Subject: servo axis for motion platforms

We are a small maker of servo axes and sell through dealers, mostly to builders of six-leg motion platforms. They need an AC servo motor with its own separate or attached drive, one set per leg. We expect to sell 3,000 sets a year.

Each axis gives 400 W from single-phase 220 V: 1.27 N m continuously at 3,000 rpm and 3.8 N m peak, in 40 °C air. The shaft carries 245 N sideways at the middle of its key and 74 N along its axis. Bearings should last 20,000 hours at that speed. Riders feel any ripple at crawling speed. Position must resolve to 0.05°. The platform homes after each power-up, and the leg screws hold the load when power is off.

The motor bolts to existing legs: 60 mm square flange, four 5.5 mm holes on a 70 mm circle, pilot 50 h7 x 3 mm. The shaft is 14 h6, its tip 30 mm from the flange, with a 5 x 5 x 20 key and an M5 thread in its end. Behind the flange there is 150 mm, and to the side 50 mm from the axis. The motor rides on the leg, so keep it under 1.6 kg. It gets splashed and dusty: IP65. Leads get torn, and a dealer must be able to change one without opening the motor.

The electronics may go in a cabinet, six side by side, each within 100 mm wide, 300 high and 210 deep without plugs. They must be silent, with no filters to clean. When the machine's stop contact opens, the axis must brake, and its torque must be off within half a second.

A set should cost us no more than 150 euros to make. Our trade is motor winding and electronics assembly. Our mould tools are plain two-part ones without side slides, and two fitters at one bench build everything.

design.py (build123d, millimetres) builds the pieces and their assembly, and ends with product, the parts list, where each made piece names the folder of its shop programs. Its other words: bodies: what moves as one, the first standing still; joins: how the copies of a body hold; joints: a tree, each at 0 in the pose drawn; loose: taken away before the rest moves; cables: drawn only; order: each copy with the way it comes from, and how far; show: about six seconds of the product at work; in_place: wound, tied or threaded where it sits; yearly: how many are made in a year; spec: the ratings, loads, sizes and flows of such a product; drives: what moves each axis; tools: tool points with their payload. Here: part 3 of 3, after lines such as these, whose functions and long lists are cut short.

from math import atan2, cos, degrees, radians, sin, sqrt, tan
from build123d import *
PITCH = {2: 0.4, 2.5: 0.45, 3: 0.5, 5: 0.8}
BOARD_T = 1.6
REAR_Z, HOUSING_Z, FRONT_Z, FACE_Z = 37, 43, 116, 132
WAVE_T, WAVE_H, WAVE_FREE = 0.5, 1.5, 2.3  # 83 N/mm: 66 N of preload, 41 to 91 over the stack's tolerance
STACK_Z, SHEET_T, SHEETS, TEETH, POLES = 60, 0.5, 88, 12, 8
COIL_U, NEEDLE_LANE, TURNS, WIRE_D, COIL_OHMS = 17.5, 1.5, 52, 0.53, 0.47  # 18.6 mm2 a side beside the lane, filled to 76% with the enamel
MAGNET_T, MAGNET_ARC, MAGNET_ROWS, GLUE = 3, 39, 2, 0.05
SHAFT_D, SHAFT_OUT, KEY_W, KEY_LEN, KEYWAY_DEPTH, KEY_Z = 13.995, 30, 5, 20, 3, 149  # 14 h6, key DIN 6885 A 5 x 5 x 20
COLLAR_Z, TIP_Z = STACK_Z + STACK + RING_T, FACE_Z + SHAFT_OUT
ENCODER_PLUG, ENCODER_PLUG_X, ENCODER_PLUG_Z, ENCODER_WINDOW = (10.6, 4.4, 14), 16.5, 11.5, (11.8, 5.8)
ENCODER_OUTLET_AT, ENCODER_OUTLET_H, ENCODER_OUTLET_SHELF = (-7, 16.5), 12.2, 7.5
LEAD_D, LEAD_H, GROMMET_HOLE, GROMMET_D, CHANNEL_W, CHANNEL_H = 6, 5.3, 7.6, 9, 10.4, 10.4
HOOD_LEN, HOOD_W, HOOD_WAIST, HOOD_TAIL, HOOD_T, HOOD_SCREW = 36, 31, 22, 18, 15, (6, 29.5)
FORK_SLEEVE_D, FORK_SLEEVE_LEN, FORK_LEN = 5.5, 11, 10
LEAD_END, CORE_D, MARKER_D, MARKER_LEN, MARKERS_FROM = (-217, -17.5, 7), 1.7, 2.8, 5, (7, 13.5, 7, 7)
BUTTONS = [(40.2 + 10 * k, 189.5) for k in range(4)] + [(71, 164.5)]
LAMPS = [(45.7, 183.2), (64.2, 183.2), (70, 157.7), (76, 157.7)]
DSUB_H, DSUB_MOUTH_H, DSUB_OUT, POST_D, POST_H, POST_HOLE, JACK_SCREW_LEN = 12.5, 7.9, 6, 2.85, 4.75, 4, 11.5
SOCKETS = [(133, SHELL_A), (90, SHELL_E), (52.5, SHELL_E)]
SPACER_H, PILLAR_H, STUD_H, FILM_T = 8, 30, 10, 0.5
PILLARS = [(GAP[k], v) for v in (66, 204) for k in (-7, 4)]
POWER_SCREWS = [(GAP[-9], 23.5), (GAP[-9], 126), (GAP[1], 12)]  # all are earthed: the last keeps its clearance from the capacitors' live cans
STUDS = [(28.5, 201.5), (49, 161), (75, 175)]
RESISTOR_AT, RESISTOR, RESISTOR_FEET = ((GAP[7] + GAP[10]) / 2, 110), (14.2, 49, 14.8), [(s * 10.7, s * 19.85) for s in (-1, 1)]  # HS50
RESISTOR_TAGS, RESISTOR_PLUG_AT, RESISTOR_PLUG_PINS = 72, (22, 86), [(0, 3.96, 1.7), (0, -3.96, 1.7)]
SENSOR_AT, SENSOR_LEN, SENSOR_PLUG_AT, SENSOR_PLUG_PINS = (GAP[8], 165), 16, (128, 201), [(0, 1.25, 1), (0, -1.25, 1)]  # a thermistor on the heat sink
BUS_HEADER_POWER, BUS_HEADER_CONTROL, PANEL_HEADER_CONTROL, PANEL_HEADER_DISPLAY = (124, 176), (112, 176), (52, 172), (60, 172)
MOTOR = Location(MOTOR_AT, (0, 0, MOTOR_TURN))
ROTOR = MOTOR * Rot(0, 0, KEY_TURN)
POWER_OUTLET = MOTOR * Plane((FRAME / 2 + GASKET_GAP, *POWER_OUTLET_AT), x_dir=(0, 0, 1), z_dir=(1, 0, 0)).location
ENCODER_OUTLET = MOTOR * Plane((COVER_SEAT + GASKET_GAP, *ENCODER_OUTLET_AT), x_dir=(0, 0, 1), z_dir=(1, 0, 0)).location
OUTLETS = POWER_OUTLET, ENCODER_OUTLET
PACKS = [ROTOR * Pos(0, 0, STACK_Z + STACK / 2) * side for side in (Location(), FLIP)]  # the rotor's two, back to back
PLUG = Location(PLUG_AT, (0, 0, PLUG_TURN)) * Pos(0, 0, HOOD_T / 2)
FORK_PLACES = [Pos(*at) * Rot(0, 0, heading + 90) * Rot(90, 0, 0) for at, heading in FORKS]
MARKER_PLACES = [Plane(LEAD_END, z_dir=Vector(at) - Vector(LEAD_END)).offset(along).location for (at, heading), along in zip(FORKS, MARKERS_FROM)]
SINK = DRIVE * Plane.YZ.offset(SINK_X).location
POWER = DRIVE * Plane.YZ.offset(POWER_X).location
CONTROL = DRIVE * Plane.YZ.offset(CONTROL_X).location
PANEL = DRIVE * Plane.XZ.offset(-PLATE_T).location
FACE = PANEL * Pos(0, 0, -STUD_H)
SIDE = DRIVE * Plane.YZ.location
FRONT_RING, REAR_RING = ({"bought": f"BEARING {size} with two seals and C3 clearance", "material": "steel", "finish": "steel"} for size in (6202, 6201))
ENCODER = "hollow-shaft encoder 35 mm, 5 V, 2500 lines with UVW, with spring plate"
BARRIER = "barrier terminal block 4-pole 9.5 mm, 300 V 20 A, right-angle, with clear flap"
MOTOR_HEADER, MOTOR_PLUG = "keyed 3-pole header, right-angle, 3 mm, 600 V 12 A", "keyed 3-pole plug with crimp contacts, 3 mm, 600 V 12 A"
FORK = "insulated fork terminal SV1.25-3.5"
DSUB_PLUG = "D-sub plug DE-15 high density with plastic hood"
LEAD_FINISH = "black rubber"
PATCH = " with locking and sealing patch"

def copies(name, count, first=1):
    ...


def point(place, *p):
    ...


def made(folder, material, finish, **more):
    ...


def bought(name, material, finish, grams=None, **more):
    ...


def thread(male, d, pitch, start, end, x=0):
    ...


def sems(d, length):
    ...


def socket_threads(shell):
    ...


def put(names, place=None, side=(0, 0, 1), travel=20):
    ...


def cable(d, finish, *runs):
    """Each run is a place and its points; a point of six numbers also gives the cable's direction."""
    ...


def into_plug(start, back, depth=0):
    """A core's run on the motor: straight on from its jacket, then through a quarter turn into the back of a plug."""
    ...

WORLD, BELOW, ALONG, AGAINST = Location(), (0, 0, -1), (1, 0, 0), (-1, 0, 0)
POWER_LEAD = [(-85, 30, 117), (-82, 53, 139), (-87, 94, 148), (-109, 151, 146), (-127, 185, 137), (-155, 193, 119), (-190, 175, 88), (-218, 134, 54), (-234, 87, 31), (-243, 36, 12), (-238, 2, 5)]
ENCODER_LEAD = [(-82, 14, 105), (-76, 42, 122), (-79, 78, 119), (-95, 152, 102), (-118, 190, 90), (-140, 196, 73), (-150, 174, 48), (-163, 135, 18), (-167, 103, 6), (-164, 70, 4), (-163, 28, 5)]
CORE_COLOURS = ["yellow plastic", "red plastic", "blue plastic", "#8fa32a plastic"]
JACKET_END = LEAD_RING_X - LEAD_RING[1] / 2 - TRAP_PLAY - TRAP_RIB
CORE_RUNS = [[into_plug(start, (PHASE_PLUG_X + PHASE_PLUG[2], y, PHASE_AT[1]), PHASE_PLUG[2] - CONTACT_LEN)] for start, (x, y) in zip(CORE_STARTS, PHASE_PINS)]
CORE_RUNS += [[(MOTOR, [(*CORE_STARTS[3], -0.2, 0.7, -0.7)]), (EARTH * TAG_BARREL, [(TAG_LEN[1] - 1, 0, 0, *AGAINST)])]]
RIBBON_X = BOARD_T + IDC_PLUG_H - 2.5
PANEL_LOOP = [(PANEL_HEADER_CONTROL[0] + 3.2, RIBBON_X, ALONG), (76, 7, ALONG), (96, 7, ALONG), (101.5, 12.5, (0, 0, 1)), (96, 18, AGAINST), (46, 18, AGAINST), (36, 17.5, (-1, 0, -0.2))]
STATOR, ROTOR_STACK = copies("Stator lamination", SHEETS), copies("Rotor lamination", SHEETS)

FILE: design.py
ROTOR_PACKS = ROTOR_STACK[:SHEETS // 2], ROTOR_STACK[SHEETS // 2:]
SOCKET_NAMES = ["Command socket", "Encoder socket", "Serial socket"]
BLOCKS = [[f"Barrier block-{k + 1}", f"Barrier flap-{k + 1}", *copies("Barrier pole", 4, 4 * k + 1)] for k in range(3)]

product = {
    "name": "400 W AC servo motor with drive",
    "yearly": 3000,
    "pieces": {
        "Housing": made("housing", "aluminium 6063-T6", "#1b1b1e paint"),
        "Front shield": made("front_shield", "aluminium A380", "aluminium"),
        "Rear shield": made("rear_shield", "aluminium A380", "#1b1b1e paint"),
        "Encoder cover": made("encoder_cover", "aluminium A380", "#1b1b1e paint"),
        "Cover gasket": made("cover_gasket", "rubber NBR", "black rubber"),
        "Stator lamination": made("stator_lamination", "electrical steel M400-50A", "steel"),
        "Tooth insulator": made("tooth_insulator", "PPS-GF40", "#e8e2c8 plastic"),
        "Connection board": made("connection_board", "FR4", "green plastic"),
        "Shaft": made("shaft", "steel C45", "steel"),
        "Rotor lamination": made("rotor_lamination", "electrical steel M400-50A", "steel"),
        "Balancing ring": made("balancing_ring", "brass C360", "brass"),
        "Rotor sleeve": made("rotor_sleeve", "stainless steel 304", "stainless steel"),
        "Shaft cap": made("shaft_cap", "LDPE", "#e3c414 plastic", flexible=True),
        "Bearing retainer": made("bearing_retainer", "steel DC01", "zinc steel"),
        "Seal holder": made("seal_holder", "PA6-GF30", "black plastic"),
        "Power outlet": made("power_outlet", "PA6-GF30 V0", "black plastic"),
        "Encoder outlet": made("encoder_outlet", "PA6-GF30 V0", "black plastic"),
        "Outlet gasket": made("outlet_gasket", "rubber NBR", "black rubber"),
        "Heat sink": made("heat_sink", "aluminium 6063-T6", "aluminium"),
        "Mounting plate": made("mounting_plate", "aluminium 5052-H32", "#d5d7d4 paint"),
        "Front panel": made("front_panel", "aluminium 5052-H32", "#e4e6e3 paint"),
        "Drive cover": made("drive_cover", "steel DC01", "#e4e6e3 paint"),
        "Display lens": made("display_lens", "PC", "#202226 plastic"),
        "Insulating sheet": made("insulating_sheet", "PET", "white plastic"),
        "Power board": made("power_board", "FR4", "green plastic"),
        "Control board": made("control_board", "FR4", "green plastic"),
        "Display board": made("display_board", "FR4", "green plastic"),
        "Front O-ring": {"bought": "ORING 53x1"},
        "Rear O-ring": {"bought": "ORING 51x1"},
        "Tie screw": bought("motor through bolt M3 x 90, socket head" + PATCH, "steel", "zinc steel", threads=[thread(True, 3, PITCH[3], -72, -90)]),
        "Cover screw": {"bought": "ISO4762 M3x8" + PATCH, "finish": "zinc steel"},
        "Centre screw": {"bought": "ISO4762 M3x8" + PATCH},
        "Retainer screw": {"bought": "ISO7045 M2.5x6" + PATCH},
        "Earth screw": sems(2.5, 6),  # the flat under its terminal is masked from the paint
        "Stator pin": {"bought": "ISO2338 2x4"},
        "Encoder screw": {"bought": "ISO7045 M2.5x5" + PATCH},
        "Holder screw": {"bought": "ISO7045 M2x5" + PATCH, "finish": "blackened steel"},
        "Power outlet screw": {"bought": "ISO7045 M2x14" + PATCH},
        "Encoder outlet screw": {"bought": "ISO7045 M2x12" + PATCH},
        "Slot liner": bought("aramid paper slot liner 0.25", "aramid paper", "#e6d9b0 plastic", 0.3),
        "Slot wedge": bought("aramid paper slot wedge with phase separator 0.25", "aramid paper", "#e6d9b0 plastic", 0.25),
        "Coil": bought(f"enamelled copper wire {WIRE_D}, class F, {TURNS} turns, {COIL_OHMS} ohm", "copper", "copper", 11.9),
        "Magnet": bought("NdFeB arc magnet N42SH, nickel-plated, 39 deg x 3 x 22", "neodymium", "nickel", 4.6),
        "Key": bought("parallel key DIN 6885 A 5x5x20", "steel C45", "steel"),
        "Front bearing inner ring": FRONT_RING,
        "Front bearing outer ring": FRONT_RING,
        "Rear bearing inner ring": REAR_RING,
        "Rear bearing outer ring": REAR_RING,
        "Wave washer": bought(f"wave spring washer 29.2 x 34.4 x {WAVE_T}, {WAVE_FREE} free, 66 N at {WAVE_H}, for bearing 6202", "spring steel", "blackened steel", flexible=True),
        "Circlip": bought("circlip DIN 471 12x1", "spring steel", "blackened steel", flexible=True),
        "Earth terminal": bought("crimp ring terminal M2.5, 0.75 mm2", "copper", "tin"),
        "Shaft seal": bought("radial shaft seal 15x24x5 NBR, rubber-cased", "rubber NBR", "black rubber", 2.5),
        "Encoder": bought(ENCODER, "aluminium", "black plastic", 45),
        "Encoder hub": bought(ENCODER, "stainless steel 303", "steel", 15),
        "Grommet": bought("D-shaped slide-in grommet for 6 mm cable, NBR", "rubber NBR", "black rubber"),
        "Lead ring": bought("crimp ring for 6 mm cable, crimped to a hexagon 8 x 3", "brass C260", "nickel"),
        "Phase header": bought(MOTOR_HEADER, "PA6 V0", "white plastic"),
        "Phase pin": bought(MOTOR_HEADER, "brass C260", "tin"),
        "Phase plug": bought(MOTOR_PLUG, "PA6 V0", "white plastic"),
        "Phase contact": bought(MOTOR_PLUG, "phosphor bronze", "tin"),
        "Feedback plug": bought("keyed 16-pole crimp plug, two rows, 1.25 mm", "PA6 V0", "white plastic", 0.6),
        "Core marker": bought("wire marker sleeve for 0.75 mm2", "PVC", "white plastic"),
        "Plug hood": bought(DSUB_PLUG, "ABS", "black plastic"),
        "Plug shell": bought(DSUB_PLUG, "steel DC01", "nickel"),
        "Plug insert": bought(DSUB_PLUG, "PBT-GF30", "brass", 2),
        "Plug jack screw": bought(DSUB_PLUG, "steel", "nickel"),
        "Hood screw": bought(DSUB_PLUG, "steel", "nickel", threads=[thread(True, 2, PITCH[2], 0, -12.8)]),
        "Hood nut": bought(DSUB_PLUG, "steel", "nickel", threads=[thread(False, 2, PITCH[2], 1.6, 0)]),
        "Fork sleeve": bought(FORK, "PVC", "#c8253f plastic"),
        "Fork terminal": bought(FORK, "copper", "tin"),
        "Countersunk screw": bought("countersunk screw ISO 7046 M3x8", "steel", "zinc steel", threads=[thread(True, 3, PITCH[3], -1.5, -8)]),
        "Clinch nut": {"bought": "CLINCH M3"},
        "Case screw": sems(3, 6),  # their teeth earth cover, front and back through the paint
        "Resistor screw": sems(3, 6),
        "Power board screw": sems(3, 6),  # the first two join the earth terminals to the heat sink
        "Control board screw": {"bought": "ISO7045 M3x6"},
        "Display board screw": {"bought": "ISO7045 M3x6"},
        "Module screw": sems(3, 10),  # module and bridge lie on thermal paste
        "Spacer": bought("hexagon spacer M3x8 male-female", "brass C360", "brass", threads=[thread(True, 3, PITCH[3], 0, -5), thread(False, 3, PITCH[3], SPACER_H, SPACER_H - 6)]),
        "Pillar": bought("hexagon spacer M3x30 male-female", "brass C360", "brass", threads=[thread(True, 3, PITCH[3], 0, -6), thread(False, 3, PITCH[3], PILLAR_H, PILLAR_H - 8)]),
        "Weld stud": bought("tapped weld stud M3, 5 x 10", "aluminium 5052-H32", "aluminium", threads=[thread(False, 3, PITCH[3], STUD_H, STUD_H - 7)]),
        "Screw post": bought("D-sub screw post 4-40 UNC", "brass C360", "nickel", threads=[thread(True, POST_D, 0.635, 0, -6.5), thread(False, POST_D, 0.635, POST_H, POST_H - POST_HOLE)]),
        "Braking resistor": bought("aluminium-clad braking resistor HS50, 50 W 100 ohm", "aluminium", "#c9a23a paint", 32),
        "Resistor plug": bought("keyed 2-pole plug and header, 7.92 mm, 600 V 10 A", "PA6 V0", "white plastic", 2),
        "Thermistor": bought("NTC thermistor 10k in a ring lug M3, 2.5 kV insulation", "copper", "tin", 2),
        "Lug screw": sems(3, 6),
        "Thermistor plug": bought("keyed 2-pole plug and header, 2.5 mm", "PA6 V0", "white plastic", 0.5),
        "Power module": bought("IGBT power module STGIPS20K60, 600 V 18 A, 12 W loss", "epoxy", "black plastic", 13),
        "Rectifier": bought("bridge rectifier GBJ1508, 800 V 15 A", "epoxy", "black plastic", 7),
        "Bus capacitor": bought("snap-in electrolytic capacitor 470 uF 450 V, 35 x 45, 2.4 A ripple", "aluminium", "#1d2a4a plastic", 55),  # staked to the board with silicone too
        "Barrier block": bought(BARRIER, "PBT-GF30 V0", "black plastic"),
        "Barrier pole": bought(BARRIER, "brass C260", "nickel"),
        "Barrier flap": bought(BARRIER, "PC", "clear"),
        **{name + part: bought(unit, *look, **({"threads": socket_threads(shell)} if part else {}))
           for name, (z, shell), unit in zip(SOCKET_NAMES, SOCKETS, ("D-sub socket DA-15 right-angle", "D-sub socket DE-15 high density right-angle", "D-sub socket DE-9 right-angle"))
           for part, look in (("", ("PBT-GF30 V0", "black plastic")), (" shell", ("steel DC01", "nickel")))},
        "Bus jack": bought("modular jack RJ12 right-angle", "PBT-GF30 V0", "black plastic"),
        "Switch header": bought("pluggable terminal header 2 x 12, 3.81 mm, right-angle", "PA6 V0", "#26282a plastic"),
        "Bus header": bought("box header 2 x 10, 2.54 mm", "PBT-GF30 V0", "black plastic"),
        "Bus ribbon plug": bought("ribbon cable plug 2 x 10, keyed", "PBT-GF30 V0", "grey plastic"),
        "Panel header": bought("box header 2 x 4, 2.54 mm", "PBT-GF30 V0", "black plastic"),
        "Panel ribbon plug": bought("ribbon cable plug 2 x 4, keyed", "PBT-GF30 V0", "grey plastic"),
        "Display": bought("LED display 4 digits 0.36 inch, common cathode", "epoxy", "black plastic", 3),
        "Button": bought("tactile switch 6 x 6 x 13, 12 V 50 mA", "PA6", "black plastic", 0.4),
        "Lamp": bought("tower LED 2 mm on spacer, 2 V 5 mA", "epoxy", "#1f3a2a plastic", 0.2),
    },
    "bodies": {
        "frame": ["Housing-1"],
        "rotor": ["Shaft-1", *ROTOR_STACK, *copies("Magnet", POLES * MAGNET_ROWS), *copies("Balancing ring", 2), "Rotor sleeve-1", "Key-1", "Circlip-1",
                  "Front bearing inner ring-1", "Rear bearing inner ring-1", "Encoder hub-1", "Centre screw-1"],
        "cap": ["Shaft cap-1"],
    },
    "joins": [
        *[[a, b, "press"] for pack in (STATOR, *ROTOR_PACKS) for a, b in zip(pack, pack[1:])],  # by their pegs
        *[[sheet, "Housing-1", "press"] for sheet in STATOR], ["Stator pin-1", "Housing-1", "press"],
        *[[sheet, "Shaft-1", "glue"] for sheet in ROTOR_STACK + copies("Balancing ring", 2)],
        # The wound stator is dipped in varnish, which bonds paper, wire and iron all along
        *[[liner, other, "glue"] for liner, wedge, coil in zip(*[copies(name, TEETH) for name in ("Slot liner", "Slot wedge", "Coil")]) for other in (STATOR[SHEETS // 2], wedge, coil)],
        ["Tooth insulator-1", STATOR[-1], "glue"], ["Tooth insulator-2", STATOR[0], "glue"], ["Connection board-1", "Tooth insulator-2", "glue"],
        *[[insulator, coil, "glue"] for insulator in copies("Tooth insulator", 2) for coil in copies("Coil", TEETH)],
        *[[part, "Connection board-1", "solder"] for part in copies("Coil", TEETH) + copies("Phase pin", 3)],
        *[[f"Magnet-{k + 1}", other, "glue"] for k in range(POLES * MAGNET_ROWS)
          for other in (f"Balancing ring-{k // POLES + 1}", "Rotor sleeve-1")],  # each is glued to the sheets under it too, and keyed by their ribs
        *[[ring, "Rotor sleeve-1", "glue"] for ring in copies("Balancing ring", 2)],
        # Both bearings are sealed; the front outer ring floats against the wave washer, and the retainer holds the rear one
        ["Key-1", "Shaft-1", "press"], ["Front bearing inner ring-1", "Shaft-1", "press"], ["Rear bearing inner ring-1", "Shaft-1", "press"],
        ["Circlip-1", "Shaft-1", "snap"], ["Shaft seal-1", "Seal holder-1", "press"],
        ["Phase plug-1", "Phase header-1", "press"], ["Feedback plug-1", "Encoder-1", "press"],  # plugged: the springs of their contacts hold them
        *[[f"Clinch nut-{k + 1}", ("Drive cover-1", "Mounting plate-1")[k // 2], "press"] for k in range(4)],
        ["Insulating sheet-1", "Heat sink-1", "glue"], ["Display lens-1", "Front panel-1", "glue"],
        *[[stud, "Front panel-1", "weld"] for stud in copies("Weld stud", len(STUDS))],
        *[[part, "Power board-1", "solder"] for part in ["Power module-1", "Rectifier-1", *copies("Bus capacitor", 2), "Resistor plug-1", "Thermistor plug-1", "Bus header-1", *copies("Barrier pole", 12)]],
        *[[part, "Control board-1", "solder"] for part in [*[name + "-1" for name in SOCKET_NAMES], *copies("Bus jack", 2), "Switch header-1", "Bus header-2", "Panel header-1"]],
        *[[part, "Display board-1", "solder"] for part in ["Display-1", *copies("Button", len(BUTTONS)), *copies("Lamp", len(LAMPS)), "Panel header-2"]],
        *[[f"{name} ribbon plug-{k}", f"{name} header-{k}", "press"] for name in ("Bus", "Panel") for k in (1, 2)],  # plugged: the springs of their contacts hold them
    ],
    "joints": [
        {"name": "shaft", "type": "hinge", "on": "frame", "moves": "rotor", "at": point(MOTOR, 0, 0, FACE_Z), "axis": [0, 0, 1]},
        {"name": "cap", "type": "slide", "on": "rotor", "moves": "cap", "at": point(MOTOR, 0, 0, TIP_Z), "axis": [0, 0, 1], "range": [0, 45], "loose": True},
    ],
    # 52 turns a coil, four coils a phase, warm magnets: 0.46 N m/A, so 1.27 N m at 2.8 A, and 3.8 N m at 9 A as the teeth saturate; 400 W at 3000 rpm.
    # 1.9 ohm a phase: 65 W when hot, and 130 C in the winding on a 250 mm plate in a 40 C room
    "drives": [{"joint": "shaft", "by": [STATOR[SHEETS // 2], "Magnet-1"], "rated": 1.27, "peak": 3.8, "speed": 3000 * 6, "brake": False}],
    "tools": [{"on": "Shaft-1", "at": point(MOTOR, 0, 0, KEY_Z), "payload_kg": 7.5}],  # 74 N along the shaft

    # Rails: mains 220 V 4 A at the lowest barrier block, through a 6.3 A fuse and the bridge to the 310 V bus (1.5 A, 4.5 A peak);
    #   from the bus, 15 V 0.67 A (0.36 A drawn) for the gate drivers and the charging relay, and from that an isolated 5 V 0.6 A for logic and encoder; 3.3 V 0.2 A on the control board.
    # Bus: 940 uF at 450 V. A bleeder drains it under 60 V within two minutes, and a neon lamp behind the side vents glows until then.
    # Motor: power module (18 A) to the top barrier block (20 A), then the power lead, 4 x 0.75 mm2, 2.8 A and 9 A peak, and its plug (12 A). Its earth core goes to the housing.
    #   A short circuit latches the gates off on the power board and raises the fault line, until the enable is taken away.
    # Braking resistor: chopper on the power board, 3.8 A in pulses, two wires behind a slow 0.63 A fuse; an outer one goes on the middle barrier block. No holding brake, no fan.
    # Heat: the thermistor on the heat sink has two wires to the power board, and a line of the ribbon to the processor; the winding is guarded by its current and time.
    # Command: pulse and direction, or -10 to +10 V, which reads zero when open, at the top socket. Four outputs of 24 V 50 mA at the header.
    # Stop: the machine's stop button opens isolated input 1 of the header under the top of the case. The processor brakes the axis at once,
    #   and 0.2 s later a timer shuts the gate signals off whatever it does. The encoder keeps counting unless the machine drops the mains too.
    "cables": [
        cable(LEAD_D, LEAD_FINISH, (POWER_OUTLET, [(JACKET_END, 0, LEAD_H, *ALONG), (32, 0, LEAD_H, *ALONG)]), (WORLD, POWER_LEAD + [(*LEAD_END, 1, -0.45, 0.1)])),
        cable(LEAD_D, LEAD_FINISH, (ENCODER_OUTLET, [(JACKET_END, 0, LEAD_H, *ALONG), (14.5, 0, LEAD_H, *ALONG)]), (MOTOR, [(37, -10, 47, 0.05, 0, 1), (38.5, -10, 72, 0.06, 0, 1)]),
              (WORLD, ENCODER_LEAD), (PLUG, [(0, HOOD_LEN + 3, 0, 0, -1, 0), (0, 3.2, 0, 0, -1, 0)])),
        *[cable(CORE_D, colour, *runs) for colour, runs in zip(CORE_COLOURS, CORE_RUNS)],
        *[cable(CORE_D, colour, (marked, [(0, 0, -along, 0, 0, 1), (0, 0, MARKER_LEN, 0, 0, 1)]), (place, [(0, 0, 0, 0, 0, 1), (0, 0, 9, 0, 0, 1)]))
          for colour, marked, along, place in zip(CORE_COLOURS, MARKER_PLACES, MARKERS_FROM, FORK_PLACES)],
        *[cable(1.5, "grey plastic", into_plug(point(MOTOR.inverse() * ENCODER_OUTLET, JACKET_END, -1.6 * k, LEAD_H),
                                               (ENCODER_PLUG_X + ENCODER_PLUG[2], ENCODER_OUTLET_AT[0] + 2.5 * k, ENCODER_PLUG_Z))) for k in (-1, 0, 1)],
        cable(1, "grey plastic", (POWER, [(BUS_HEADER_POWER[0] + 3.2, BUS_HEADER_POWER[1], RIBBON_X, *ALONG), (144, BUS_HEADER_POWER[1], 29, 0, 0, 1)]),
              (CONTROL, [(128, BUS_HEADER_CONTROL[1], RIBBON_X, *AGAINST), (BUS_HEADER_CONTROL[0] + 3.2, BUS_HEADER_CONTROL[1], RIBBON_X, *AGAINST)])),
        cable(1, "grey plastic", (CONTROL, [(u, PANEL_HEADER_CONTROL[1], x, *heading) for u, x, heading in PANEL_LOOP]),
              (FACE, [(PANEL_HEADER_DISPLAY[0] + 3.2, PANEL_HEADER_DISPLAY[1], -RIBBON_X, *AGAINST)])),
        *[cable(2, "white plastic", (POWER, [(RESISTOR_PLUG_AT[0], RESISTOR_PLUG_AT[1] + 3 * s, BOARD_T + 14, 0, 0, 1), (RESISTOR_PLUG_AT[0] + 11, RESISTOR_PLUG_AT[1] + 3 * s, 26.5, *ALONG),
                                             (130, RESISTOR_PLUG_AT[1] + 3 * s, 26.5, *ALONG), *[(RESISTOR_AT[0], RESISTOR_AT[1] + 20, 23, 0, 1, -0.3)] * (s > 0)]),
                (SINK, [(RESISTOR_AT[0], RESISTOR_AT[1] + (RESISTOR_TAGS / 2 - 2) * s, RESISTOR[2] / 2 + 1.2, *BELOW)])) for s in (-1, 1)],
        *[cable(1, "black plastic", (SINK, [(SENSOR_AT[0] + 0.6 * s, SENSOR_AT[1] + SENSOR_LEN, 2, 0, 1, 0), (SENSOR_AT[0] + 0.6 * s, SENSOR_PLUG_AT[1] + 1.25 * s, 16, 0, 0, 1)]),
                (POWER, [(138, SENSOR_PLUG_AT[1] + 1.25 * s, 20, *AGAINST), (SENSOR_PLUG_AT[0], SENSOR_PLUG_AT[1] + 1.25 * s, BOARD_T + 9.8, *BELOW)])) for s in (-1, 1)],
    ],
    "order": [
        # The three packs come stacked out of their dies: a sheet is a stroke of the press
        *[{"group": name, "steps": [put(pack[0]), *[put(sheet, place, travel=5) for sheet in pack[1:]]]}
          for name, pack, place in zip(("stator pack", "front pack", "rear pack"), (STATOR, *ROTOR_PACKS), (MOTOR, *PACKS))],
        {"group": "ring board", "steps": [put("Connection board-1"), put(["Phase header-1", *copies("Phase pin", 3)], MOTOR, BELOW, 8)]},
        {"group": "stator", "steps": [
            put("@stator pack"), put(copies("Slot liner", TEETH), MOTOR, travel=55), put("Tooth insulator-1", MOTOR, travel=8), put("Tooth insulator-2", MOTOR, BELOW, 8),
            *[{"put": [coil], "in_place": "wound"} for coil in copies("Coil", TEETH)],  # by a needle, through the slot's mouth
            put(copies("Slot wedge", TEETH), MOTOR, travel=60), put("@ring board", MOTOR, BELOW, 8)]},
        {"group": "rotor", "steps": [
            put("Shaft-1"), put("Balancing ring-1", MOTOR, BELOW, 100), put("@front pack", MOTOR, BELOW, 100), put(copies("Magnet", POLES), MOTOR, BELOW, 100),
            put("@rear pack", MOTOR, BELOW, 75), put(copies("Magnet", POLES, POLES + 1), MOTOR, BELOW, 75),
            put("Balancing ring-2", MOTOR, BELOW, 55), put("Rotor sleeve-1", MOTOR, BELOW, 100),
            put(["Front bearing inner ring-1", "Front bearing outer ring-1"], MOTOR, travel=55)]},  # after balancing: pressed by its inner ring, with the shaft standing on the anvil
        {"group": "rear end", "steps": [
            put("Rear shield-1"), put("Rear O-ring-1", MOTOR, travel=8), put(["Rear bearing inner ring-1", "Rear bearing outer ring-1"], MOTOR),
            put("Bearing retainer-1", MOTOR), put(copies("Retainer screw", 2), MOTOR)]},
        {"group": "front end", "steps": [put("Front shield-1"), put("Front O-ring-1", MOTOR, BELOW, 8)]},
        {"group": "holder", "steps": [put("Seal holder-1"), put("Shaft seal-1", MOTOR, BELOW, 10)]},
        *[{"group": name.lower(), "steps": [put(f"{name}-1"), put([f"Grommet-{k}", f"Lead ring-{k}"], place, BELOW, 12)]}  # both sit on the finished lead
          for k, name, place in zip((1, 2), ("Power outlet", "Encoder outlet"), OUTLETS)],
        {"group": "motor", "steps": [
            put("Housing-1"), put("Stator pin-1", MOTOR, ALONG, 6), put("@stator", MOTOR, travel=75), put("@rear end", MOTOR, BELOW),
            put("@rotor", MOTOR, travel=110),  # pressed by the shaft's tip; a tube through the rear shield backs the rear bearing's inner ring
            put("Wave washer-1", MOTOR, travel=45), put("@front end", MOTOR, travel=60),
            put(copies("Tie screw", 4), MOTOR, travel=100), put("Circlip-1", MOTOR, BELOW, 25),
            put(["Encoder-1", "Encoder hub-1"], MOTOR, BELOW, 30), put(copies("Encoder screw", 2), MOTOR, BELOW, 30),
            put("Centre screw-1", MOTOR, BELOW),  # phasing: direct current from U to V and W holds the rotor, the hub is turned to the edge of track U, and this screw locks it
            put("Cover gasket-1", MOTOR, BELOW, 35), put("Encoder cover-1", MOTOR, BELOW, 35), put(copies("Cover screw", 4), MOTOR, BELOW, 42),
            put(copies("Outlet gasket", 2), MOTOR, ALONG),
            put(["Phase plug-1", *copies("Phase contact", 3)], MOTOR, ALONG), put("Feedback plug-1", MOTOR, ALONG),  # both leads are plugged from outside into the shut motor
            put("Earth terminal-1", MOTOR, ALONG), put("Earth screw-1", MOTOR, ALONG),
            put("@power outlet", MOTOR, ALONG), put("@encoder outlet", MOTOR, ALONG),
            put(copies("Power outlet screw", 2) + copies("Encoder outlet screw", 2), MOTOR, ALONG, 25),
            put("@holder", MOTOR, travel=40), put(copies("Holder screw", 2), MOTOR, travel=40), put("Key-1", ROTOR, ALONG, 10), put("Shaft cap-1", MOTOR, travel=35)]},
        {"group": "power stage", "steps": [
            put("Power board-1"), put(["Power module-1", "Rectifier-1"], POWER, BELOW, 10), put(copies("Bus capacitor", 2) + ["Resistor plug-1", "Thermistor plug-1", "Bus header-1"], POWER),
            *[put(block, POWER, travel=25) for block in BLOCKS]]},
        {"group": "control", "steps": [
            put("Control board-1"), *[put([f"{name}-1", f"{name} shell-1"], CONTROL) for name in SOCKET_NAMES],
            put(copies("Bus jack", 2) + ["Switch header-1", "Bus header-2", "Panel header-1"], CONTROL)]},
        {"group": "keys", "steps": [
            put("Display board-1"), put(["Display-1", *copies("Button", len(BUTTONS)), *copies("Lamp", len(LAMPS))], PANEL), put("Panel header-2", PANEL, BELOW), put("Panel ribbon plug-2", PANEL, BELOW)]},
        {"group": "front", "steps": [
            put("Front panel-1"), put(copies("Weld stud", len(STUDS)), PANEL, BELOW), put("Display lens-1", PANEL, BELOW),
            put("@keys", PANEL, BELOW), put(copies("Display board screw", len(STUDS)), PANEL, BELOW)]},
        {"group": "cover", "steps": [put("Drive cover-1"), put(copies("Clinch nut", 2), SIDE, BELOW, 10)]},
        {"group": "back", "steps": [put("Mounting plate-1"), put(copies("Clinch nut", 2, 3), SIDE, BELOW, 10)]},
        put("Heat sink-1"), put(["Insulating sheet-1", "Braking resistor-1", "Thermistor-1"], SINK),
        put(copies("Spacer", len(PILLARS + POWER_SCREWS)) + copies("Resistor screw", 2) + ["Lug screw-1"], SINK),
        put("@back", PANEL, BELOW, 25), put(copies("Countersunk screw", 3), PANEL, BELOW),
        put("@power stage", SINK, travel=70), put(copies("Module screw", 3), SINK, travel=70),
        put(copies("Power board screw", len(POWER_SCREWS)) + copies("Pillar", len(PILLARS)) + ["Bus ribbon plug-1"], SINK, travel=70),
        put("@control", SINK, travel=30), put(copies("Control board screw", len(PILLARS)) + ["Bus ribbon plug-2", "Panel ribbon plug-1"], SINK, travel=30),
        put("@cover", SINK, travel=70), put("@front", PANEL, travel=50),
        put(copies("Countersunk screw", 3, 4) + copies("Screw post", 6), PANEL), put(copies("Case screw", 4), SIDE),
        put("@motor", MOTOR, travel=50),
        {"group": "plug", "steps": [
            put("Plug hood-1"), put(["Plug shell-1", "Plug insert-1"], PLUG), put("Plug hood-2", PLUG), put(copies("Hood nut", 2), PLUG, BELOW),
            put(copies("Hood screw", 2), PLUG), put(copies("Plug jack screw", 2), PLUG, (0, 1, 0), 14)]},
        *[put(f"Core marker-{k}", MARKER_PLACES[k - 1], travel=MARKER_LEN) for k in (2, 4, 3, 1)],
        *[put([f"Fork sleeve-{k}", f"Fork terminal-{k}"], FORK_PLACES[k - 1], travel=FORK_SLEEVE_LEN) for k in (4, 3, 2, 1)],  # crimped on their cores
        put("@plug", WORLD, ALONG, 15),
    ],
    "show": [{"move": {"cap": 45}, "seconds": 1}, {"move": {"shaft": 180}, "seconds": 1}, {"move": {"shaft": -90}, "seconds": 1}, {"move": {"shaft": 1440}, "seconds": 3, "steady": True}],
    "spec": {
        "grams": 3700,  # estimate: 1.4 kg of motor, 2.2 kg of drive, and the leads
        "volts": 220, "watts": 400,
        "loads": [{"on": "Shaft-1", "newtons": 245, "way": [1, 0, 0], "at": point(MOTOR, 0, 0, KEY_Z)}, {"on": "Shaft-1", "newtons": 74, "way": [0, 0, -1], "at": point(MOTOR, 0, 0, TIP_Z)}],
        "mates": [["Front shield-1", "PCD 70"]],
    },
}
